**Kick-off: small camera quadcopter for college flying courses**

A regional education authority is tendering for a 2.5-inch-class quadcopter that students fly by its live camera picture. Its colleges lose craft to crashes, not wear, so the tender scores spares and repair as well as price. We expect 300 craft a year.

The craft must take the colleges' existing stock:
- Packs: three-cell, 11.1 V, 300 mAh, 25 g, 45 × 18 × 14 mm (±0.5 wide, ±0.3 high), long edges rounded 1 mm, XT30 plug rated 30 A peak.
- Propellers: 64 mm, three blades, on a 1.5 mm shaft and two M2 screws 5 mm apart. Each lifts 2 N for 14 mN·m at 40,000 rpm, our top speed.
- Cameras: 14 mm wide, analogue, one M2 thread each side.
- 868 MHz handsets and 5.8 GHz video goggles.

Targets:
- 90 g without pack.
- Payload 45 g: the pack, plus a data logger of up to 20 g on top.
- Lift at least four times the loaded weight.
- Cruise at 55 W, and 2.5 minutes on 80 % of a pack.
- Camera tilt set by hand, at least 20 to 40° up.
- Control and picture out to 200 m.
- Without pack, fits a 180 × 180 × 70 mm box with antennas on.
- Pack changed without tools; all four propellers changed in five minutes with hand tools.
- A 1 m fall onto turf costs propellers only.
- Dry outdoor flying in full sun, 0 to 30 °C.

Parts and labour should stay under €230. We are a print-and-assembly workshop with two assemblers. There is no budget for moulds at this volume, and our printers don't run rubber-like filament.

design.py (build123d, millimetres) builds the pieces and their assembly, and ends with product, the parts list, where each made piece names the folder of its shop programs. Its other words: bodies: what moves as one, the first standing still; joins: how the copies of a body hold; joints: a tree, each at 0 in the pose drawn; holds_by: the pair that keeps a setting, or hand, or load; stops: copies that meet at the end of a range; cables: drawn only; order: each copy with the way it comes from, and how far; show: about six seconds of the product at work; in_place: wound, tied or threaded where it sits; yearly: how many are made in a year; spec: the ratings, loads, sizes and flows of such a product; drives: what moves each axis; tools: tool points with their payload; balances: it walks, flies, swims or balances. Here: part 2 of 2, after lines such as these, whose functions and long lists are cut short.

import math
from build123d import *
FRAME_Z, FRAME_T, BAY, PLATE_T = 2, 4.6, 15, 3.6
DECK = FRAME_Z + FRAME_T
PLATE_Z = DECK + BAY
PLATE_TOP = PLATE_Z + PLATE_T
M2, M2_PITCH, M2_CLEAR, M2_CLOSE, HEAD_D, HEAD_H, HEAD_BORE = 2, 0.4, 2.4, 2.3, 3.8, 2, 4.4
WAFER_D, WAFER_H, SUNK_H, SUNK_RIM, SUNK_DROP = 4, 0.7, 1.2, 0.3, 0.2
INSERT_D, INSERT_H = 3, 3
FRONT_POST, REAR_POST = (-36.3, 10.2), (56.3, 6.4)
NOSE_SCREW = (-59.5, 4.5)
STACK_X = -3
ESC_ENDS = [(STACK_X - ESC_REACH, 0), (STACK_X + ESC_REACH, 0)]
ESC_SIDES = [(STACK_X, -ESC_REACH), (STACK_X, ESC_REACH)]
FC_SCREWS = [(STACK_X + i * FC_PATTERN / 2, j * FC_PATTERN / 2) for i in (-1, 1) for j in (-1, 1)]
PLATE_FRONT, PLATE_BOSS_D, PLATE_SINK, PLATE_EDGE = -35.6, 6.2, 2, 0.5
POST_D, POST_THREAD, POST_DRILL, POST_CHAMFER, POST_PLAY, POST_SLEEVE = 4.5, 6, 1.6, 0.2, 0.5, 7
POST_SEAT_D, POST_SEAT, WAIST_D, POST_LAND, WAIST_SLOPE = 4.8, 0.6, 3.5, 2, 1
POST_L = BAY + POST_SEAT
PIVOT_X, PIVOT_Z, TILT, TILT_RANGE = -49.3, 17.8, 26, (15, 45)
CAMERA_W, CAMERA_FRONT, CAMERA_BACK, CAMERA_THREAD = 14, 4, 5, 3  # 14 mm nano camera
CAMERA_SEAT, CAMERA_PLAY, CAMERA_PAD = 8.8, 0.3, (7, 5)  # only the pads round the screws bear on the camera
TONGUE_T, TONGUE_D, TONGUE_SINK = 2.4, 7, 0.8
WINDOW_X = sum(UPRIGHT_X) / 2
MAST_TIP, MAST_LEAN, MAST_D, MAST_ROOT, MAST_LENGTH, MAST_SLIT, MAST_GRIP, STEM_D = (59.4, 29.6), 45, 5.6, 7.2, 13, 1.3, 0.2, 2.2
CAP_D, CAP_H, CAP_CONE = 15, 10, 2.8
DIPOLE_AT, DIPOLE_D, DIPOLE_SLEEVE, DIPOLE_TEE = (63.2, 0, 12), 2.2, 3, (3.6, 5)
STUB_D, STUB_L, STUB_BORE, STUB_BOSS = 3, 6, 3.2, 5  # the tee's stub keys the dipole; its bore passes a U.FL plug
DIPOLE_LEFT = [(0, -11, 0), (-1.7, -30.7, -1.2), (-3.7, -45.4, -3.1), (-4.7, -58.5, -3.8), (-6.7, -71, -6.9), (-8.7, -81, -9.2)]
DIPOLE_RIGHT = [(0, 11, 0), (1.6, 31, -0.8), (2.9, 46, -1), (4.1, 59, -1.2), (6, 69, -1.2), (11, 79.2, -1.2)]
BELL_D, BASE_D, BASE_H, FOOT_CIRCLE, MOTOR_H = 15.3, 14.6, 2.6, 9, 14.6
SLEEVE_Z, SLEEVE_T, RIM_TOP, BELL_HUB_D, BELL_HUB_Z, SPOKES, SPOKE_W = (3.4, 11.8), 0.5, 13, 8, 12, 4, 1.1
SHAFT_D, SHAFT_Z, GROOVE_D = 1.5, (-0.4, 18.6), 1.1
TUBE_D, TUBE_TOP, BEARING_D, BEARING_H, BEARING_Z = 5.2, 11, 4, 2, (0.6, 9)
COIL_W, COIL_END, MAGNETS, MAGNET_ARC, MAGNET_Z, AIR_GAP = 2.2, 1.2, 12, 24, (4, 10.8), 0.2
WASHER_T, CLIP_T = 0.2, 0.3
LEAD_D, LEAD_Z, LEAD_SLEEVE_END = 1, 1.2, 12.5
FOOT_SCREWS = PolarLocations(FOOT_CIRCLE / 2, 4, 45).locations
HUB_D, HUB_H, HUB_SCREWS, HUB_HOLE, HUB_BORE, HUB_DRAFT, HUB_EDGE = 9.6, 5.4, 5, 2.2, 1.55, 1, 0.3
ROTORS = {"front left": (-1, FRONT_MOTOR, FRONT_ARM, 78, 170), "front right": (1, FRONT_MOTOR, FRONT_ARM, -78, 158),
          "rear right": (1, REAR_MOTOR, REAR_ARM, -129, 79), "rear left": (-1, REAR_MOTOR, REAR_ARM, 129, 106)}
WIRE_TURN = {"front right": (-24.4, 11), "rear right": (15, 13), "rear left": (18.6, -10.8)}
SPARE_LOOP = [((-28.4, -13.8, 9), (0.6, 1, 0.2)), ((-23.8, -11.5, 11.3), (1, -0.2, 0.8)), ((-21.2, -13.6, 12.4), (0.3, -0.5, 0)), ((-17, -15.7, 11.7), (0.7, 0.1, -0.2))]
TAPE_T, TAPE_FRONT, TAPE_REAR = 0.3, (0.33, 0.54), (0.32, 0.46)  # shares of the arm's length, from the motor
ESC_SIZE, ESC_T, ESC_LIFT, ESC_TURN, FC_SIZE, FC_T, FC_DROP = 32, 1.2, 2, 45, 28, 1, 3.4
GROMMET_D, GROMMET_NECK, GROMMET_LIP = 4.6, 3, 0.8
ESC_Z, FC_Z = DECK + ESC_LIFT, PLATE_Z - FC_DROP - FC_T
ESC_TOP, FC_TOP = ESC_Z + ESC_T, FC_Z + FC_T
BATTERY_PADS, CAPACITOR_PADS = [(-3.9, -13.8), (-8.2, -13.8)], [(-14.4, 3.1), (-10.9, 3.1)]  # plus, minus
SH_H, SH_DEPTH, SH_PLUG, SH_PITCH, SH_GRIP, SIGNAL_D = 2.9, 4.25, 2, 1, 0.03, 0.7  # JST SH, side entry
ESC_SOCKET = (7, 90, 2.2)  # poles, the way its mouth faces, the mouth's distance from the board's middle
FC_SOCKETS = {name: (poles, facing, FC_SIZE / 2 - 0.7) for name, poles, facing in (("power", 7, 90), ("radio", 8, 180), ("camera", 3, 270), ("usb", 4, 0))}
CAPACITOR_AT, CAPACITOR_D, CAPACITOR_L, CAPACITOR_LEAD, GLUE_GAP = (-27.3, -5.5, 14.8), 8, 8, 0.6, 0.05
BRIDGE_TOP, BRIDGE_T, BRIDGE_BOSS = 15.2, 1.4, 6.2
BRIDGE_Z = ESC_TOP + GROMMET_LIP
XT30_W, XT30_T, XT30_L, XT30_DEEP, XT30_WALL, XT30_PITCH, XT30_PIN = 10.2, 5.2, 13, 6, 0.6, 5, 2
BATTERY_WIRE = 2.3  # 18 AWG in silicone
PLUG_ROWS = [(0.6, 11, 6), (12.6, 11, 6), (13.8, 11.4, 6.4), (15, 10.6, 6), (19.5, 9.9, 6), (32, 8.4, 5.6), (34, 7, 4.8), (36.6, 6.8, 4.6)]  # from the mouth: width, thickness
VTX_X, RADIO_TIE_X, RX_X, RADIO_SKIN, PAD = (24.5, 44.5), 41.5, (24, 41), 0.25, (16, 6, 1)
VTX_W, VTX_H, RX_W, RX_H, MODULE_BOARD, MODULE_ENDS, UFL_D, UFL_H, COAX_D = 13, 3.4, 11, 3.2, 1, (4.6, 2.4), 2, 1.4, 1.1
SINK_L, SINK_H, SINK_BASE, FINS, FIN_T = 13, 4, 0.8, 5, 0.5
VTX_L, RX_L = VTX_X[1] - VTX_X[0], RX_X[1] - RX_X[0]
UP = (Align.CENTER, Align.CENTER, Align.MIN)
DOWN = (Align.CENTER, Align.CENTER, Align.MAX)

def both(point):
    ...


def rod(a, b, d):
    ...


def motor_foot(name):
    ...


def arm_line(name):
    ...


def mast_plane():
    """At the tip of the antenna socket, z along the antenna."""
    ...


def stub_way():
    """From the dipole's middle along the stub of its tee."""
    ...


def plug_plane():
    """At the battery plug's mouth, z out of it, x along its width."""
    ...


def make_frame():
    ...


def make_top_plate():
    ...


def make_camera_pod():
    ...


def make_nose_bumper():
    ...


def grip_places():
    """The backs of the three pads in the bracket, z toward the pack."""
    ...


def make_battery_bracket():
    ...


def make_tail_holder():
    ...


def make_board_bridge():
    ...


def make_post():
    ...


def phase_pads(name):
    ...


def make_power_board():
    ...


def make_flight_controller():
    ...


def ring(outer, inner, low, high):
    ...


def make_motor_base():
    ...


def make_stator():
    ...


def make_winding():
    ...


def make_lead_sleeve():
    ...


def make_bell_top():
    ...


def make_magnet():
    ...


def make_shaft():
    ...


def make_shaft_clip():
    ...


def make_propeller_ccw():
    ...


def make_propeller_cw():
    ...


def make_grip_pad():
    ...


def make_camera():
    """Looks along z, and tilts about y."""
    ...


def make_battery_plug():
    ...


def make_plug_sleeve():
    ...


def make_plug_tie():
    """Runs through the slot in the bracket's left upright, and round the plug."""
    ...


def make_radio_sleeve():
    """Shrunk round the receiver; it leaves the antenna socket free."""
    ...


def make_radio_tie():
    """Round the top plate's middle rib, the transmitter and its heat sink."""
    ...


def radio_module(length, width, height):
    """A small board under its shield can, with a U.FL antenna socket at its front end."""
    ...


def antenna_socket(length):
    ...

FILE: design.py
def make_heat_sink():
    with BuildPart() as sink:
        Box(SINK_L, VTX_W, SINK_BASE, align=UP)
        with GridLocations(0, (VTX_W - FIN_T) / (FINS - 1), 1, FINS):
            Box(SINK_L, FIN_T, SINK_H, align=UP)
    return sink.part


def make_foam_pad():
    with BuildPart() as pad:
        Box(*PAD, align=UP)
    return pad.part


def make_video_antenna():
    with BuildPart() as antenna:
        with BuildSketch(Plane.XZ) as profile:
            stem, cap, top = STEM_D / 2, CAP_D / 2, CAP_CONE + CAP_H
            Polygon((0, -MAST_LENGTH), (stem, -MAST_LENGTH), (stem, 0), (2, 0), (2.4, 1.4), (cap, CAP_CONE), (cap, top - 0.9), (cap - 0.2, top - 0.8),
                    (cap, top - 0.7), (cap - 0.6, top), (0, top), align=None)
            fillet(profile.vertices().group_by(Axis.X)[-1].sort_by(Axis.Y)[0], 1)
        revolve(axis=Axis.Z)
    return antenna.part


def make_dipole():
    with BuildPart() as dipole:
        Cylinder(DIPOLE_TEE[0] / 2, DIPOLE_TEE[1], rotation=(90, 0, 0))
        add(rod((0, 0, 0), stub_way() * STUB_L, STUB_D))
        for arm in (DIPOLE_LEFT, DIPOLE_RIGHT):
            path = [(0, 0, 0), *arm]
            for k, (a, b) in enumerate(zip(path, path[1:])):
                add(rod(a, b, DIPOLE_SLEEVE if k in (3, 5) else DIPOLE_D))
            with Locations(*arm[:-1]):
                Sphere(DIPOLE_D / 2 + 0.03)
    return dipole.part


def tape(name, span):
    """Fabric tape round an arm and its three wires; it stands at the start of its span."""
    line = arm_line(name)
    start, way = line @ span[0], line % span[0]
    wide, high = 3 * LEAD_D + 0.1, FRAME_T + LEAD_D + 0.1
    with BuildPart() as wrap:
        with BuildSketch(Plane(start, x_dir=Vector(0, 0, 1).cross(way), z_dir=way)), Locations((0, high / 2)):
            RectangleRounded(wide + 2 * TAPE_T, high + 2 * TAPE_T, 2 * TAPE_T)
            Rectangle(wide, high, mode=Mode.SUBTRACT)
        sweep(path=line.trim(*span))
    return wrap.part


def tape_place(name, span):
    """The left arm's wrap, turned over for the right arm."""
    return Pos(Z=FRAME_Z) if ROTORS[name][0] < 0 else Pos(Z=DECK + LEAD_D + 0.1) * Rot(180, 0, 0)


def grommet(long_side, board):
    """z = 0 on the board's face at the long side."""
    with BuildPart() as piece:
        Cylinder(GROMMET_D / 2, long_side, align=DOWN)
        Cylinder(GROMMET_NECK / 2, board, align=UP)
        with Locations((0, 0, board)):
            Cylinder(GROMMET_D / 2, GROMMET_LIP, align=UP)
        Hole(M2 / 2)
    return piece.part


def sh_socket(poles):
    """JST SH header: the mouth at y = 0 faces -y, and the keyway is in its roof."""
    with BuildPart() as socket:
        Box(poles * SH_PITCH + 2, SH_DEPTH, SH_H, align=(Align.CENTER, Align.MIN, Align.MIN))
        with Locations((0, 0, 0.5)):
            Box(poles * SH_PITCH + 0.8, SH_DEPTH - 1.2, SH_H - 1.1, align=(Align.CENTER, Align.MIN, Align.MIN), mode=Mode.SUBTRACT)
            Box(poles * SH_PITCH - 1, SH_DEPTH - 1.2, SH_H - 0.8, align=(Align.CENTER, Align.MIN, Align.MIN), mode=Mode.SUBTRACT)
    return socket.part


def sh_plug(poles):
    with BuildPart() as plug:
        Box(poles * SH_PITCH + 1.2, SH_PLUG, SH_H - 0.1, align=(Align.CENTER, Align.MAX, Align.MIN))
        with Locations((0, 0, 0.5)):
            Box(poles * SH_PITCH + 0.8 + SH_GRIP, SH_DEPTH - 1.3, SH_H - 1.1, align=(Align.CENTER, Align.MIN, Align.MIN))
            Box(poles * SH_PITCH - 1, SH_DEPTH - 1.3, SH_H - 0.8, align=(Align.CENTER, Align.MIN, Align.MIN))
    return plug.part


def make_capacitor():
    """Lies across the nose of the power board on its two bent leads."""
    x, y, z = CAPACITOR_AT
    with BuildPart() as capacitor:
        add(rod(CAPACITOR_AT, (x, y + CAPACITOR_L, z), CAPACITOR_D))
        fillet(capacitor.edges().filter_by(GeomType.CIRCLE), 0.6)
        for pad, rise, out in zip(CAPACITOR_PADS, (-1.75, 1.75), (1.6, 2.4)):
            hole = (ESC * Pos(pad)).position
            with BuildLine() as lead:
                FilletPolyline((x, y + 1, z + rise), (x, y - out, z + rise), (hole.X - 4, y - out, z + rise), (hole.X, hole.Y, ESC_TOP + 2), (hole.X, hole.Y, ESC_Z - 0.3), radius=0.8)
            with BuildSketch(Plane(lead.line @ 0, z_dir=lead.line % 0)):
                Circle(CAPACITOR_LEAD / 2)
            sweep(path=lead.line)
    return capacitor.part


def cap_screw(length):
    with BuildPart() as screw:
        Cylinder(HEAD_D / 2, HEAD_H, align=UP)
        chamfer(screw.edges().group_by(Axis.Z)[-1], 0.2)
        Cylinder(M2 / 2, length, align=DOWN)
        chamfer(screw.edges().group_by(Axis.Z)[0], 0.24)
        with BuildSketch(Plane.XY.offset(HEAD_H)):
            RegularPolygon(0.75, 6, major_radius=False)
        extrude(amount=-1.1, mode=Mode.SUBTRACT)
    return screw.part


def wafer_screw(length):
    with BuildPart() as screw:
        Cylinder(WAFER_D / 2, WAFER_H, align=UP)
        fillet(screw.edges().group_by(Axis.Z)[-1], 0.3)
        Cylinder(M2 / 2, length, align=DOWN)
        with BuildSketch(Plane.XY.offset(WAFER_H)):
            RegularPolygon(0.65, 6, major_radius=False)
        extrude(amount=-1, mode=Mode.SUBTRACT)
    return screw.part


def sunk_screw(length):
    """ISO 7046 countersunk screw with a cross recess; z = 0 on top of the head."""
    with BuildPart() as screw:
        Cylinder(HEAD_D / 2, SUNK_RIM, align=DOWN)
        with Locations((0, 0, -SUNK_RIM)):
            Cone(M2 / 2, HEAD_D / 2, SUNK_H - SUNK_RIM, align=DOWN)
        Cylinder(M2 / 2, length, align=DOWN)
        Box(2, 0.5, 0.7, align=DOWN, mode=Mode.SUBTRACT)
        Box(0.5, 2, 0.7, align=DOWN, mode=Mode.SUBTRACT)
    return screw.part


def make_lock_nut():
    with BuildPart() as nut:
        with BuildSketch():
            RegularPolygon(2, 6, major_radius=False)
            Circle(M2 / 2, mode=Mode.SUBTRACT)
        extrude(amount=1.6)
        add(ring(3.6, M2, 1.6, 2.2))
    return nut.part


# ---------------------------------------------------------------- where things stand

OVER = Rot(180, 0, 0)
ESC = Pos(STACK_X, 0, ESC_Z) * Rot(0, 0, ESC_TURN)
FC = Pos(STACK_X, 0, FC_Z)
CAMERA = Pos(PIVOT_X, 0, PIVOT_Z) * Rot(0, TILT - 90, 0)
POSTS = both(FRONT_POST) + both(REAR_POST)
STATORS = [Pos(Z=DECK) * motor_foot(name) for name in ROTORS]
BELLS = [Pos(x, side * y, DECK) * Rot(0, 0, angle) for side, (x, y), _, _, angle in ROTORS.values()]
VTX = Pos(sum(VTX_X) / 2, 0, PLATE_Z - PAD[2]) * OVER
RECEIVER = Pos(sum(RX_X) / 2, 0, DECK + PAD[2] + RADIO_SKIN) * Rot(0, 0, 180)


def socket_place(board, thickness, socket):
    _, facing, reach = socket
    return board * Rot(0, 0, facing) * Pos(0, -reach, thickness)


SOCKETS = {name: socket_place(FC, FC_T, socket) for name, socket in FC_SOCKETS.items()} | {"esc": socket_place(ESC, ESC_T, ESC_SOCKET)}

if __name__ == "__main__":
    screw = {length: cap_screw(length) for length in (4, 7, 8, 12)}
    wafer = {length: wafer_screw(length) for length in (5, 8)}
    sunk, nut, post, insert = sunk_screw(12), make_lock_nut(), make_post(), ring(INSERT_D, M2, -INSERT_H, 0)
    nose_screw = sunk_screw(10)
    base, stator, winding, lead_sleeve = make_motor_base(), make_stator(), make_winding(), make_lead_sleeve()
    bell, sleeve, magnet = make_bell_top(), ring(BELL_D, BELL_D - 2 * SLEEVE_T, *SLEEVE_Z), make_magnet()
    shaft, clip, washer = make_shaft(), make_shaft_clip(), ring(2.4, SHAFT_D, BEARING_Z[0] - WASHER_T, BEARING_Z[0])
    outer_ring, inner_ring = ring(BEARING_D, 2.65, 0, BEARING_H), ring(2.6, SHAFT_D, 0, BEARING_H)
    clockwise, anticlockwise = make_propeller_cw(), make_propeller_ccw()
    esc_grommet, fc_grommet = grommet(ESC_LIFT, ESC_T), grommet(FC_DROP, FC_T)
    front_tape, rear_tape = tape("front left", TAPE_FRONT), tape("rear left", TAPE_REAR)
    power_socket, power_plug, foam, grip = sh_socket(ESC_SOCKET[0]), sh_plug(ESC_SOCKET[0]), make_foam_pad(), make_grip_pad()
    assembly = Compound(children=[
        Pos(Z=FRAME_Z) * make_frame(),  # Frame-1
        Pos(Z=PLATE_Z) * make_top_plate(),  # Top plate-1
        Pos(Z=DECK) * make_camera_pod(),  # Camera pod-1
        Location() * make_nose_bumper(),  # Nose bumper-1
        Pos(Z=PLATE_TOP) * make_battery_bracket(),  # Battery bracket-1
        Pos(Z=DECK) * make_tail_holder(),  # Tail holder-1
        Pos(Z=BRIDGE_Z) * make_board_bridge(),  # Board bridge-1
        *[Pos(*at, DECK - POST_SEAT) * post for at in POSTS],  # Post
        *[at * Pos(Z=MOTOR_H) * clockwise for at in BELLS[::2]],  # Propeller CW
        *[at * Pos(Z=MOTOR_H) * anticlockwise for at in BELLS[1::2]],  # Propeller CCW
        *[at * base for at in STATORS],  # Motor base
        *[at * stator for at in STATORS],  # Motor stator
        *[at * winding for at in STATORS],  # Motor winding
        *[at * lead_sleeve for at in STATORS],  # Motor lead sleeve
        *[at * Pos(Z=z) * outer_ring for at in STATORS for z in BEARING_Z],  # Bearing outer ring
        *[at * Pos(Z=z) * inner_ring for at in BELLS for z in BEARING_Z],  # Bearing inner ring
        *[at * bell for at in BELLS],  # Motor bell top
        *[at * sleeve for at in BELLS],  # Motor rotor sleeve
        *[at * Rot(0, 0, k * 360 / MAGNETS) * magnet for at in BELLS for k in range(MAGNETS)],  # Motor magnet
        *[at * shaft for at in BELLS],  # Motor shaft
        *[at * washer for at in BELLS],  # Shaft washer
        *[at * clip for at in BELLS],  # Shaft clip
        ESC * make_power_board(),  # Power board-1
        FC * make_flight_controller(),  # Flight controller-1
        *[Pos(*at, ESC_Z) * esc_grommet for at in ESC_ENDS + ESC_SIDES],  # Short grommet
        *[Pos(*at, FC_TOP) * OVER * fc_grommet for at in FC_SCREWS],  # Long grommet
        *[SOCKETS[name] * power_socket for name in ("esc", "power")],  # Power socket
        *[SOCKETS[name] * power_plug for name in ("esc", "power")],  # Power plug
        SOCKETS["radio"] * sh_socket(8),  # Radio socket-1
        SOCKETS["radio"] * sh_plug(8),  # Radio plug-1
        SOCKETS["camera"] * sh_socket(3),  # Camera socket-1
        SOCKETS["camera"] * sh_plug(3),  # Camera plug-1
        SOCKETS["usb"] * sh_socket(4),  # Service socket-1
        Location() * make_capacitor(),  # Capacitor-1
        CAMERA * make_camera(),  # Camera-1
        VTX * radio_module(VTX_L, VTX_W, VTX_H),  # Video transmitter-1
        VTX * Pos((VTX_L - SINK_L) / 2, 0, VTX_H) * make_heat_sink(),  # Heat sink-1
        RECEIVER * radio_module(RX_L, RX_W, RX_H),  # Receiver-1
        RECEIVER * make_radio_sleeve(),  # Radio sleeve-1
        *[Pos(module.position.X, 0, z) * foam for module, z in ((VTX, PLATE_Z - PAD[2]), (RECEIVER, DECK))],  # Foam pad
        *[Pos(Z=PLATE_TOP) * at * grip for at in grip_places()],  # Grip pad
        Location() * make_radio_tie(),  # Radio tie-1
        mast_plane().location * make_video_antenna(),  # Video antenna-1
        Pos(DIPOLE_AT) * make_dipole(),  # Dipole antenna-1
        plug_plane().location * make_battery_plug(),  # Battery plug-1
        plug_plane().location * make_plug_sleeve(),  # Plug sleeve-1
        Location() * make_plug_tie(),  # Plug tie-1
        *[tape_place(name, TAPE_FRONT) * front_tape for name in ("front left", "front right")],  # Front tape
        *[tape_place(name, TAPE_REAR) * rear_tape for name in ("rear right", "rear left")],  # Rear tape
        *[at * hole * Pos(Z=-FRAME_T) * OVER * screw[7] for at in STATORS for hole in FOOT_SCREWS],  # Motor screw
        *[at * Pos(*hole, MOTOR_H + HUB_H) * screw[8] for at in BELLS for hole in both((0, HUB_SCREWS / 2))],  # Propeller screw
        *[Pos(*at, FRAME_Z) * OVER * wafer[8] for at in POSTS],  # Lower post screw
        *[Pos(*at, PLATE_TOP - PLATE_SINK) * wafer[5] for at in POSTS],  # Upper post screw
        *[Pos(*at, BRIDGE_Z) * wafer[8] for at in ESC_ENDS],  # Board screw
        *[Pos(*at, BRIDGE_TOP) * screw[12] for at in ESC_SIDES],  # Bridge screw
        *[Pos(*at, PLATE_TOP + TONGUE_T - TONGUE_SINK) * wafer[5] for at in ESC_ENDS],  # Bracket screw
        *[Pos(PIVOT_X, side * CAMERA_SEAT, PIVOT_Z) * Rot(-90 * side, 0, 0) * screw[4] for side in (-1, 1)],  # Camera screw
        *[Pos(*at, PLATE_TOP - SUNK_DROP) * sunk for at in FC_SCREWS],  # Controller screw
        *[Pos(*at, FC_Z - GROMMET_LIP) * OVER * nut for at in FC_SCREWS],  # Controller nut
        *[Pos(*at, SUNK_DROP) * OVER * nose_screw for at in both(NOSE_SCREW)],  # Nose screw
        *[Pos(*at, DECK) * insert for at in ESC_ENDS + ESC_SIDES],  # Frame insert
        *[Pos(*at, PLATE_TOP) * insert for at in ESC_ENDS],  # Plate insert
        *[Pos(*at, DECK) * OVER * insert for at in both(NOSE_SCREW)],  # Pod insert
    ])

MOTOR = "brushless outrunner motor 1206, 4500 KV, 11.1 V, 10 A peak, sensorless (back EMF)"
PROPELLER = "propeller 2.5 x 1.8 inch, three blades, T mount 1.5"
PATCH = "with nylon patch"  # locks the thread, where a liquid would crack the prints and the propellers
YELLOW, RED, BLUE, BLACK = "#f2dc2c plastic", "#e8352f plastic", "#1598bd paint", "black plastic"


def thread(male, start, end):
    return {"male": male, "d": M2, "pitch": M2_PITCH, "from": list(start), "to": list(end)}


def motor_part(material, finish, grams, **more):
    return {"bought": MOTOR, "material": material, "finish": finish, "grams": grams, **more}


def bought(name, material, finish, grams, **more):
    return {"bought": name, "material": material, "finish": finish, "grams": grams, **more}


def cap(length):
    return {"bought": f"ISO4762 M2x{length} {PATCH}", "finish": "blackened steel"}


def trade_screw(kind, length, head_grams, head=0, lock=PATCH):
    """A head or length that model suppliers stock beside the standard ones."""
    return bought(f"{kind} M2x{length} {lock}".strip(), "steel", "blackened steel", round(head_grams + 0.02 * length, 2), threads=[thread(True, (0, 0, -head), (0, 0, -length))])


def copies(piece, count, first=1):
    return [f"{piece}-{k}" for k in range(first, first + count)]


def stator_parts(k):
    return [f"Motor {part}-{k}" for part in ("base", "stator", "winding", "lead sleeve")] + copies("Bearing outer ring", 2, 2 * k - 1)


def rotor_parts(k):
    singles = [f"{part}-{k}" for part in ("Motor bell top", "Motor rotor sleeve", "Motor shaft", "Shaft washer", "Shaft clip")]
    return singles + copies("Bearing inner ring", 2, 2 * k - 1) + copies("Motor magnet", MAGNETS, MAGNETS * (k - 1) + 1)


def put(names, way, travel=20):
    return {"put": names, "from": list(way), "travel": travel}


def cable(d, finish, *stations):
    """Stations are (point, direction) on the frame, or (point, direction, body)."""
    return {"d": d, "finish": finish, "through": [[body[0] if body else "frame", list(Vector(at)), list(Vector(way).normalized())] for at, way, *body in stations]}


def on(place, at, way):
    """A station given in a piece's own coordinates."""
    return (place * Pos(at)).position, (place * Pos(way)).position - place.position


def motor_wire(name, phase):
    line, foot, across = arm_line(name), Pos(Z=DECK) * motor_foot(name), (phase - 1) * LEAD_D
    beside = lambda at, way, z: (Vector(at.X, at.Y, z) + Vector(0, 0, 1).cross(way).normalized() * across, way)
    span = TAPE_FRONT if name.startswith("front") else TAPE_REAR
    pads = [(ESC * Pos(pad)).position for pad in phase_pads(name)]
    pad = Vector(pads[2 - phase].X, pads[2 - phase].Y, ESC_TOP + LEAD_D / 2 + 0.05)
    if name in WIRE_TURN:
        turn, heading = Vector(WIRE_TURN[name]), (pads[1] - line @ (span[1] + 0.15) - (0, 0, ESC_Z)).normalized()
        inward = Vector(pad.X - turn.X, pad.Y - turn.Y, 0).normalized()
        slack = [beside(turn, heading + Vector(0, 0, 0.3), ESC_Z + 0.6), (pad - inward * 2.5, inward)]
    else:  # spare length hangs in a loop under the top plate
        inward, slack = Vector(1, 1.5, 0), [beside(Vector(at), Vector(way), at[2]) for at, way in SPARE_LOOP]
    return cable(LEAD_D, "black rubber", on(foot, (FOOT_CIRCLE / 2 + 0.5, across, LEAD_Z), (1, 0, 0)), on(foot, (LEAD_SLEEVE_END, across, LEAD_Z), (1, 0, 0)),
                 *[beside(line @ share, line % share, DECK + LEAD_D / 2 + 0.05) for share in (span[0], sum(span) / 2, span[1])],
                 *slack, (pad, inward))


def battery_wire(finish, pin, pad, bend, way):
    hole, plug = (ESC * Pos(*pad, ESC_T)).position, plug_plane().location
    return cable(BATTERY_WIRE, finish, on(plug, (pin * XT30_PITCH / 2, 0, -XT30_L), BELOW),
                 on(plug, (pin * (BATTERY_WIRE / 2 + 0.1), 0, -PLUG_ROWS[-1][0]), (0, 0.1, -1)), (bend, way), (hole + (0, 0, 0.3), (hole - bend).normalized() + (0, 0, -0.2)))


def plug_wire(socket, across, inward=False):
    return on(SOCKETS[socket], (across, -SH_PLUG, SH_H / 2), (0, 1 if inward else -1, 0))


def ribbon(left, *stations):
    """The stations of a wire that lies so many wires to the left of its harness's middle."""
    return [(Vector(at) + Axis.Z.direction.cross(Vector(way)).normalized() * left * SIGNAL_D, way) for at, way in stations]


def power_wire(pole, finish):
    """Runs back in a long loop, so that the lid can be held 20 up."""
    left = pole - ESC_SOCKET[0] // 2
    y, top = left * SIGNAL_D, FC_TOP + SH_H / 2
    return cable(SIGNAL_D, finish, plug_wire("esc", left * SH_PITCH), *ribbon(left, ((6.4, 4.2, 12.3), (1, -0.25, 0.15)), ((14, 0.8, 13.2), (1, -0.25, 0)), ((20.2, 0, 13.2), BEHIND)),
                 ((23.4, y, 16.4), ABOVE), ((20.2, y, top), AHEAD), plug_wire("power", left * SH_PITCH, True))


def camera_wire(pole, finish):
    """Bows out to the right round the capacitor, for the camera's tilt and the lid's lift."""
    left = pole - 1
    bow = ribbon(left, ((-22, 4.4, 19.6), RIGHT), ((-22.6, 9, 18.6), (-0.3, 1, -0.4)), ((-26.6, 12.4, 16.4), (-1, 0, -0.4)), ((-30.8, 7.6, 14.2), (-0.3, -1, -0.25)), ((-37, 0, 13.2), AHEAD))
    return cable(SIGNAL_D, finish, plug_wire("camera", left * SH_PITCH), *bow, (*on(CAMERA, (0, -left * SH_PITCH, -CAMERA_BACK), ABOVE), "camera"))


def radio_wire(pole, finish, tier):
    """Four wires side by side round the right rear corner of the controller, to the transmitter or, a tier lower, to the receiver."""
    ways = ([((3.9, 19.5, 19.7), BEHIND), ((16.5, 11.5, 19.3), (0.8, -0.9, 0)), on(VTX, (1 - VTX_L / 2, -5, MODULE_BOARD + SIGNAL_D / 2), BEHIND)],
            [((0.4, 19.9, 18.3), (1, 0, -0.1)), ((14, 17, 15.6), (1, -0.6, -0.3)), ((19.6, 6, 11), (0.3, -1, -0.45)), on(RECEIVER, (RX_L / 2 - 1, -1, MODULE_BOARD + SIGNAL_D / 2), AHEAD)])
    return cable(SIGNAL_D, finish, plug_wire("radio", (pole + 4 * tier - 3.5) * SH_PITCH), *ribbon(pole - 1.5, *ways[tier]))


RADIO_WIRES = ["red rubber", "black rubber", "yellow rubber", "white rubber"]
NUMBERS = dict(zip(ROTORS, range(1, 5)))
PROPELLERS = dict(zip(ROTORS, ("Propeller CW-1", "Propeller CCW-1", "Propeller CW-2", "Propeller CCW-2")))
ABOVE, BELOW, AHEAD, BEHIND, LEFT, RIGHT = (0, 0, 1), (0, 0, -1), (-1, 0, 0), (1, 0, 0), (0, -1, 0), (0, 1, 0)
VIDEO_LOOP = [((27.8, 4.4, 18.7), RIGHT), ((32.2, 8.6, 18.6), BEHIND), ((35.5, 8.4, 18.6), BEHIND), ((40, 8.2, 14.1), BELOW), ((35.5, 8.6, 9.6), (-1, 0.15, 0)),
              ((31, 9.6, 14.1), (0, 0.1, 1)), ((35.5, 9.8, 18.6), BEHIND), ((43.2, 8.6, 18), (1, -0.1, -0.1)), ((47.2, 4.2, 17.4), LEFT)]
FULL_SPEED = 40000 * 6  # 40,000 rpm in degrees a second

product = {
    "name": "3D-printed 2.5 inch FPV quadcopter",
    "yearly": 300,
    "balances": True,  # it flies
    "pieces": {
        "Frame": {"folder": "frame", "material": "ASA", "finish": YELLOW},
        "Top plate": {"folder": "top_plate", "material": "ASA", "finish": YELLOW},
        "Camera pod": {"folder": "camera_pod", "material": "PA12", "finish": RED},
        "Nose bumper": {"folder": "nose_bumper", "material": "PA12", "finish": "#7fae22 plastic"},
        "Battery bracket": {"folder": "battery_bracket", "material": "PA12", "finish": RED},
        "Tail holder": {"folder": "tail_holder", "material": "PA12", "finish": RED},
        "Board bridge": {"folder": "board_bridge", "material": "PA12", "finish": RED},
        "Post": {"folder": "post", "material": "aluminium 6061-T6", "finish": "black anodised aluminium",
                 "threads": [thread(False, (0, 0, 0), (0, 0, POST_THREAD)), thread(False, (0, 0, POST_L), (0, 0, POST_L - POST_THREAD))]},
        "Propeller CW": bought(f"{PROPELLER}, clockwise", "PC", "#62c8cc plastic", 1.0),
        "Propeller CCW": bought(f"{PROPELLER}, anticlockwise", "PC", "#62c8cc plastic", 1.0),
        "Power board": {"folder": "power_board", "material": "FR4", "finish": BLACK},
        "Flight controller": {"folder": "flight_controller", "material": "FR4", "finish": BLACK},
        "Motor base": motor_part("aluminium", "#0f5f7a paint", 1.0, threads=[thread(False, at.position, at.position + (0, 0, BASE_H)) for at in FOOT_SCREWS]),
        "Motor stator": motor_part("electrical steel", "dark grey paint", 1.7),
        "Motor winding": motor_part("copper", "copper", 1.0),
        "Motor lead sleeve": motor_part("rubber", "black rubber", 0.03),
        "Bearing outer ring": motor_part("bearing steel", "steel", 0.08),
        "Bearing inner ring": motor_part("bearing steel", "steel", 0.04),
        "Motor bell top": motor_part("aluminium", BLUE, 0.55, threads=[thread(False, (0, y, MOTOR_H), (0, y, BELL_HUB_Z)) for _, y in both((0, HUB_SCREWS / 2))]),
        "Motor rotor sleeve": motor_part("steel", "#6e1f22 paint", 1.4),
        "Motor magnet": motor_part("neodymium", "nickel", 0.12),
        "Motor shaft": motor_part("stainless steel", "steel", 0.26),
        "Shaft washer": motor_part("brass", "brass", 0.005),
        "Shaft clip": motor_part("spring steel", "blackened steel", 0.01),
        "Short grommet": bought("M2 damping grommet, 4 long", "silicone", "#d8352c rubber", 0.05),
        "Long grommet": bought("M2 damping grommet, 5.2 long", "silicone", "black rubber", 0.07),
        "Power socket": bought("JST SH socket, 7 poles, 1 A", "PA6", "white plastic", 0.13),
        "Power plug": bought("JST SH plug, 7 poles, 1 A", "PA6", "white plastic", 0.08),
        "Radio socket": bought("JST SH socket, 8 poles, 1 A", "PA6", "white plastic", 0.15),
        "Radio plug": bought("JST SH plug, 8 poles, 1 A", "PA6", "white plastic", 0.09),
        "Camera socket": bought("JST SH socket, 3 poles, 1 A", "PA6", "white plastic", 0.07),
        "Camera plug": bought("JST SH plug, 3 poles, 1 A", "PA6", "white plastic", 0.04),
        "Service socket": bought("JST SH socket, 4 poles, 1 A", "PA6", "white plastic", 0.09),
        "Capacitor": bought("low-ESR capacitor 220 uF 25 V, 8 x 8", "aluminium", BLACK, 0.7),
        "Camera": bought("nano FPV camera 14 x 14, 5 V 60 mA", "ABS", BLACK, 3.5,
                         threads=[thread(False, (0, side * CAMERA_W / 2, 0), (0, side * (CAMERA_W / 2 - CAMERA_THREAD), 0)) for side in (-1, 1)]),
        "Video transmitter": bought("video transmitter module 5.8 GHz 25 to 200 mW, 5 V 0.3 A", "FR4", "#2b3326 plastic", 1.5),
        "Heat sink": bought("finned heat sink 13 x 13 x 4 on thermal tape", "aluminium", "black paint", 0.65),
        "Receiver": bought("radio receiver module 868 MHz, 5 V 0.1 A", "FR4", "#2b3326 plastic", 0.7),
        "Radio sleeve": bought("clear heat-shrink sleeve", "PVC", "clear", 0.11, flexible=True),
        "Foam pad": bought("double-sided foam tape, 1 thick", "foam", "dark grey rubber", 0.03),
        "Grip pad": bought("self-adhesive firm silicone sponge strip 6 x 3, D section", "foam", "#e8352f rubber", 0.08),
        "Radio tie": bought("cable tie 2.5 wide", "PA6", "white plastic", 0.15, flexible=True),
        "Plug tie": bought("cable tie 2.5 wide, short", "PA6", "#cfcfcf plastic", 0.15, flexible=True),
        # The cap is ABS and the stem is coax in a soft jacket
        "Video antenna": bought("circular polarised antenna 5.8 GHz, U.FL", "ABS", BLACK, 1.8),
        "Dipole antenna": bought("T dipole antenna 868 MHz, U.FL", "TPE", BLACK, 2.2),
        "Battery plug": bought("XT30 battery plug, male, 15 A, 30 A peak", "PA6", "#e3a72f plastic", 0.9),
        "Plug sleeve": bought("heat-shrink sleeve with glue lining", "rubber", "black rubber", 0.9),
        "Front tape": bought("fabric tape, 10 wide", "fabric", "black fabric", 0.06),
        "Rear tape": bought("fabric tape, 6 wide", "fabric", "black fabric", 0.04),
        "Propeller screw": cap(8), "Bridge screw": cap(12), "Camera screw": cap(4),
        "Motor screw": trade_screw("socket cap screw", 7, 0.14),
        **{name: trade_screw("wafer head socket screw", length, 0.06) for name, length in (("Lower post screw", 8), ("Board screw", 8), ("Upper post screw", 5), ("Bracket screw", 5))},
        "Controller screw": trade_screw("countersunk screw ISO 7046", 12, 0.04, SUNK_H, lock=""), "Nose screw": trade_screw("countersunk screw ISO 7046", 10, 0.04, SUNK_H),
        "Controller nut": {"bought": "ISO10511 M2"},
        "Frame insert": {"bought": "INSERT M2x3"}, "Plate insert": {"bought": "INSERT M2x3"}, "Pod insert": {"bought": "INSERT M2x3"},
    },
    "bodies": {
        "frame": ["Frame-1"],
        "camera": ["Camera-1", *copies("Camera screw", 2)],
        **{f"{name} rotor": [*rotor_parts(k), PROPELLERS[name], *copies("Propeller screw", 2, 2 * k - 1)] for name, k in NUMBERS.items()},
    },
    "joints": [
        *[{"name": f"{name} rotor", "type": "hinge", "on": "frame", "moves": f"{name} rotor", "at": list(at.position + (0, 0, TUBE_TOP / 2)), "axis": [0, 0, 1]}
          for name, at in zip(ROTORS, BELLS)],
        {"name": "camera tilt", "type": "hinge", "on": "frame", "moves": "camera", "at": [PIVOT_X, 0, PIVOT_Z], "axis": [0, 1, 0],
         "range": [end - TILT for end in TILT_RANGE], "holds_by": ["Camera screw-1", "Camera pod-1"]},
    ],
    "stops": [{"joint": "camera tilt", "at": end - TILT, "between": ["Camera-1", "Camera pod-1"]} for end in TILT_RANGE],
    # 4500 rpm a volt is 2.1 mN m an ampere: about 3 A lasting and 10 A for seconds; the propeller's own wind cools the motor.
    # At 40,000 rpm a propeller lifts 2 N and takes 14 mN m, or 7.2 A: 8.9 V of back EMF and 2 V in 0.28 ohm. Hover takes 2.5 mN m.
    "drives": [{"joint": f"{name} rotor", "by": [f"Motor stator-{k}", f"Motor rotor sleeve-{k}"], "rated": 0.006, "peak": 0.02, "speed": FULL_SPEED, "brake": False}
               for name, k in NUMBERS.items()],
    # The load is a 25 g pack in the bracket's window and up to 20 g on its block, taken at one point
    "tools": [{"on": "Battery bracket-1", "at": [WINDOW_X, 0, PLATE_TOP + TONGUE_T], "payload_kg": 0.045}],
    "joins": [
        # The knurled inserts are melted in with a hot iron
        *[[insert, "Frame-1", "press"] for insert in copies("Frame insert", 4)],
        *[[insert, "Top plate-1", "press"] for insert in copies("Plate insert", 2)],
        *[[insert, "Camera pod-1", "press"] for insert in copies("Pod insert", 2)],
        *[[part, "Power board-1", "solder"] for part in ("Power socket-1", "Capacitor-1")],
        *[[socket, "Flight controller-1", "solder"] for socket in ("Power socket-2", "Radio socket-1", "Camera socket-1", "Service socket-1")],
        # The plugs are held by the small detents of their housings
        *[[plug, plug.replace("plug", "socket"), "press"] for plug in (*copies("Power plug", 2), "Radio plug-1", "Camera plug-1")],
        ["Capacitor-1", "Frame-1", "glue"],  # silicone, which peels off when the board is changed
        *[[wrap, "Frame-1", "glue"] for wrap in copies("Front tape", 2) + copies("Rear tape", 2)],
        ["Radio sleeve-1", "Receiver-1", "crimp"],  # shrunk on by heat
        ["Foam pad-1", "Top plate-1", "glue"], ["Foam pad-1", "Video transmitter-1", "glue"], ["Heat sink-1", "Video transmitter-1", "glue"],
        ["Foam pad-2", "Frame-1", "glue"], ["Foam pad-2", "Radio sleeve-1", "glue"],
        ["Radio tie-1", "Top plate-1", "tie"], ["Radio tie-1", "Heat sink-1", "tie"],
        *[[pad, "Battery bracket-1", "glue"] for pad in copies("Grip pad", 3)],
        ["Plug sleeve-1", "Battery plug-1", "glue"], ["Plug tie-1", "Plug sleeve-1", "tie"], ["Plug tie-1", "Battery bracket-1", "tie"],
        ["Video antenna-1", "Tail holder-1", "press"], ["Dipole antenna-1", "Tail holder-1", "snap"],
    ],
    # Pack rail: 3S lithium polymer pack, 11.1 V (12.6 V full), 29 A for seconds at full throttle, through the XT30 plug and two 18 AWG wires to the power board.
    #   Each motor has three half bridges there (transistors of 35 A, each pair with a gate driver) and three 26 AWG wires; its angle is sensed from back EMF, and it is braked by the bridges.
    #   A resistor pulls each driver input down, so the bridges stay off while a speed controller is in reset.
    #   A shunt measures the pack's current: above 30 A the flight controller takes the throttle back, and a speed controller cuts off a motor that stalls.
    #   The seven-wire harness takes the pack rail (0.3 A), ground and the shunt's signal up to the flight controller, and four throttle signals down.
    # 5 V rail: step-down converter on the flight controller, 0.6 A: camera (three wires, 60 mA) and video transmitter (four wires, 0.3 A).
    #   The flight controller holds the transmitter at 25 mW, in flight too: in still air its 0.6 W warm it by 30 K, where the 1.3 W of full power would by 65 K.
    # 4.6 V rail: through one diode from the 5 V rail, or through another from the service socket, 0.2 A: receiver (four wires, 0.1 A) and the flight controller's regulator.
    # 3.3 V rails: a regulator on each board, 0.1 A: processor, gyro and text overlay; the four speed controllers.
    # Stop: the radio's disarm switch or loss of signal cuts the bridges; pulling the XT30 plug isolates them, for the diodes keep the service lead off the pack rail.
    # The pack isn't fitted. As on all such craft it has no fuse: a diode clamps surges, and the controller warns of a low pack in the video.
    "cables": [
        *[motor_wire(name, phase) for name in ROTORS for phase in range(3)],
        battery_wire("#a8322a rubber", 1, BATTERY_PADS[0], (6.3, -17.4, 15.7), (-0.3, 0.7, -0.6)),
        battery_wire("black rubber", -1, BATTERY_PADS[1], (3.3, -17.3, 15.4), (-0.6, 0.7, -0.9)),
        *[power_wire(pole, finish) for pole, finish in enumerate(["red rubber", "black rubber"] + 5 * ["white rubber"])],
        *[camera_wire(pole, finish) for pole, finish in enumerate(3 * ["black rubber"])],
        *[radio_wire(pole, finish, tier) for tier in (0, 1) for pole, finish in enumerate(RADIO_WIRES)],
        # The video antenna's lead has a spare turn, so that the antenna can be drawn out of its mast and the lid lifted
        cable(COAX_D, "black rubber", on(VTX * antenna_socket(VTX_L), (0, -UFL_D / 2, 0), LEFT), *VIDEO_LOOP, on(mast_plane().location, (0, 0, -MAST_LENGTH), ABOVE)),
        cable(COAX_D, "black rubber", on(RECEIVER * antenna_socket(RX_L), (-UFL_D / 2, 0, 0), AHEAD), ((44.5, 2, 9.6), BEHIND), ((51.5, 0, 13.8), (1, 0, 1.1)),
              (Vector(DIPOLE_AT) + stub_way() * STUB_L, -stub_way())),
    ],
    "order": [
        {"put": ["Frame-1"]},
        put(copies("Frame insert", 4), ABOVE),
        put(copies("Post", 4), ABOVE),
        put(copies("Lower post screw", 4), BELOW),
        *[put(stator_parts(k) + rotor_parts(k), ABOVE) for k in NUMBERS.values()],
        put(copies("Motor screw", 16), BELOW),

        {"group": "power stage", "steps": [
            {"put": ["Power board-1"]}, put(["Power socket-1"], ABOVE), put(["Capacitor-1"], ABOVE), put(copies("Short grommet", 4), BELOW),
            put(["Power plug-1"], plug_wire("esc", 0)[1], 3.1)]},
        put(["@power stage"], ABOVE, 30),
        put(copies("Board screw", 2), ABOVE),
        # The twelve motor wires and the two of the battery lead are now soldered into the board's holes, from above
        put(["Board bridge-1"], ABOVE),
        put(copies("Bridge screw", 2), ABOVE),
        {"put": copies("Front tape", 2) + copies("Rear tape", 2), "in_place": "wound"},
        {"group": "nose", "steps": [
            {"put": ["Camera pod-1"]}, put(copies("Pod insert", 2), BELOW), put(["Camera-1"], on(CAMERA, (0, 0, 0), ABOVE)[1], 30), put(["Camera screw-1"], LEFT), put(["Camera screw-2"], RIGHT)]},
        put(["@nose"], ABOVE, 30),
        put(["Nose bumper-1"], BELOW),
        put(copies("Nose screw", 2), BELOW),
        put(["Foam pad-2"], ABOVE),
        {"group": "receiver", "steps": [{"put": ["Receiver-1"]}, put(["Radio sleeve-1"], AHEAD)]},
        put(["@receiver"], ABOVE),
        {"group": "tail", "steps": [{"put": ["Tail holder-1"]}, put(["Dipole antenna-1"], -stub_way())]},
        put(["@tail"], ABOVE, 30),  # its lead is then clicked onto the receiver
        {"group": "controller", "steps": [
            {"put": ["Flight controller-1"]}, put(["Power socket-2", "Radio socket-1", "Camera socket-1", "Service socket-1"], ABOVE), put(copies("Long grommet", 4), ABOVE)]},
        {"group": "bracket", "steps": [{"put": ["Battery bracket-1"]}, *[put([pad], Plane(at).z_dir, 4) for pad, at in zip(copies("Grip pad", 3), grip_places())]]},
        # The video antenna's lead is clicked onto the transmitter; the power and camera plugs go in while the lid is held 20 above its posts
        {"group": "lid", "steps": [
            {"put": ["Top plate-1"]}, put(copies("Plate insert", 2), ABOVE), put(["@controller"], BELOW), put(copies("Controller screw", 4), ABOVE),
            put(copies("Controller nut", 4), BELOW), put(["@bracket"], ABOVE), put(copies("Bracket screw", 2), ABOVE),
            put(["Foam pad-1"], BELOW), put(["Video transmitter-1"], BELOW), put(["Heat sink-1"], BELOW), {"put": ["Radio tie-1"], "in_place": "tied"},
            put(["Power plug-2"], BEHIND, 4), put(["Camera plug-1"], AHEAD, 4)]},
        put(["@lid"], ABOVE, 40),
        put(copies("Upper post screw", 4), ABOVE),
        put(["Radio plug-1"], RIGHT, 10),
        put(["Video antenna-1"], mast_plane().z_dir),  # its lead lies in the mast's slit
        # The lead is already soldered on; here the plug is only stood up and tied
        {"group": "battery lead", "steps": [{"put": ["Battery plug-1"]}, put(["Plug sleeve-1"], -plug_plane().z_dir)]},
        put(["@battery lead"], plug_plane().z_dir, 40),
        {"put": ["Plug tie-1"], "in_place": "tied"},
        put(list(PROPELLERS.values()), ABOVE),
        put(copies("Propeller screw", 8), ABOVE),
    ],
    "show": [
        {"move": {"camera tilt": TILT_RANGE[1] - TILT}, "seconds": 0.8},
        {"move": {"camera tilt": 0}, "seconds": 0.6},
        *[{"move": {"front left rotor": -cw, "rear right rotor": -cw, "front right rotor": ccw, "rear left rotor": ccw}, "seconds": seconds, "steady": True}
          for cw, ccw, seconds in ((360, 360, 1), (2160, 2160, 2), (4320, 3600, 1.8))],
    ],
    # It takes 55 W in cruise and 320 W at full throttle.
    "spec": {"grams": 90, "volts": 11.1, "watts": 55, "use": "outdoor", "rpm": 40000},
}
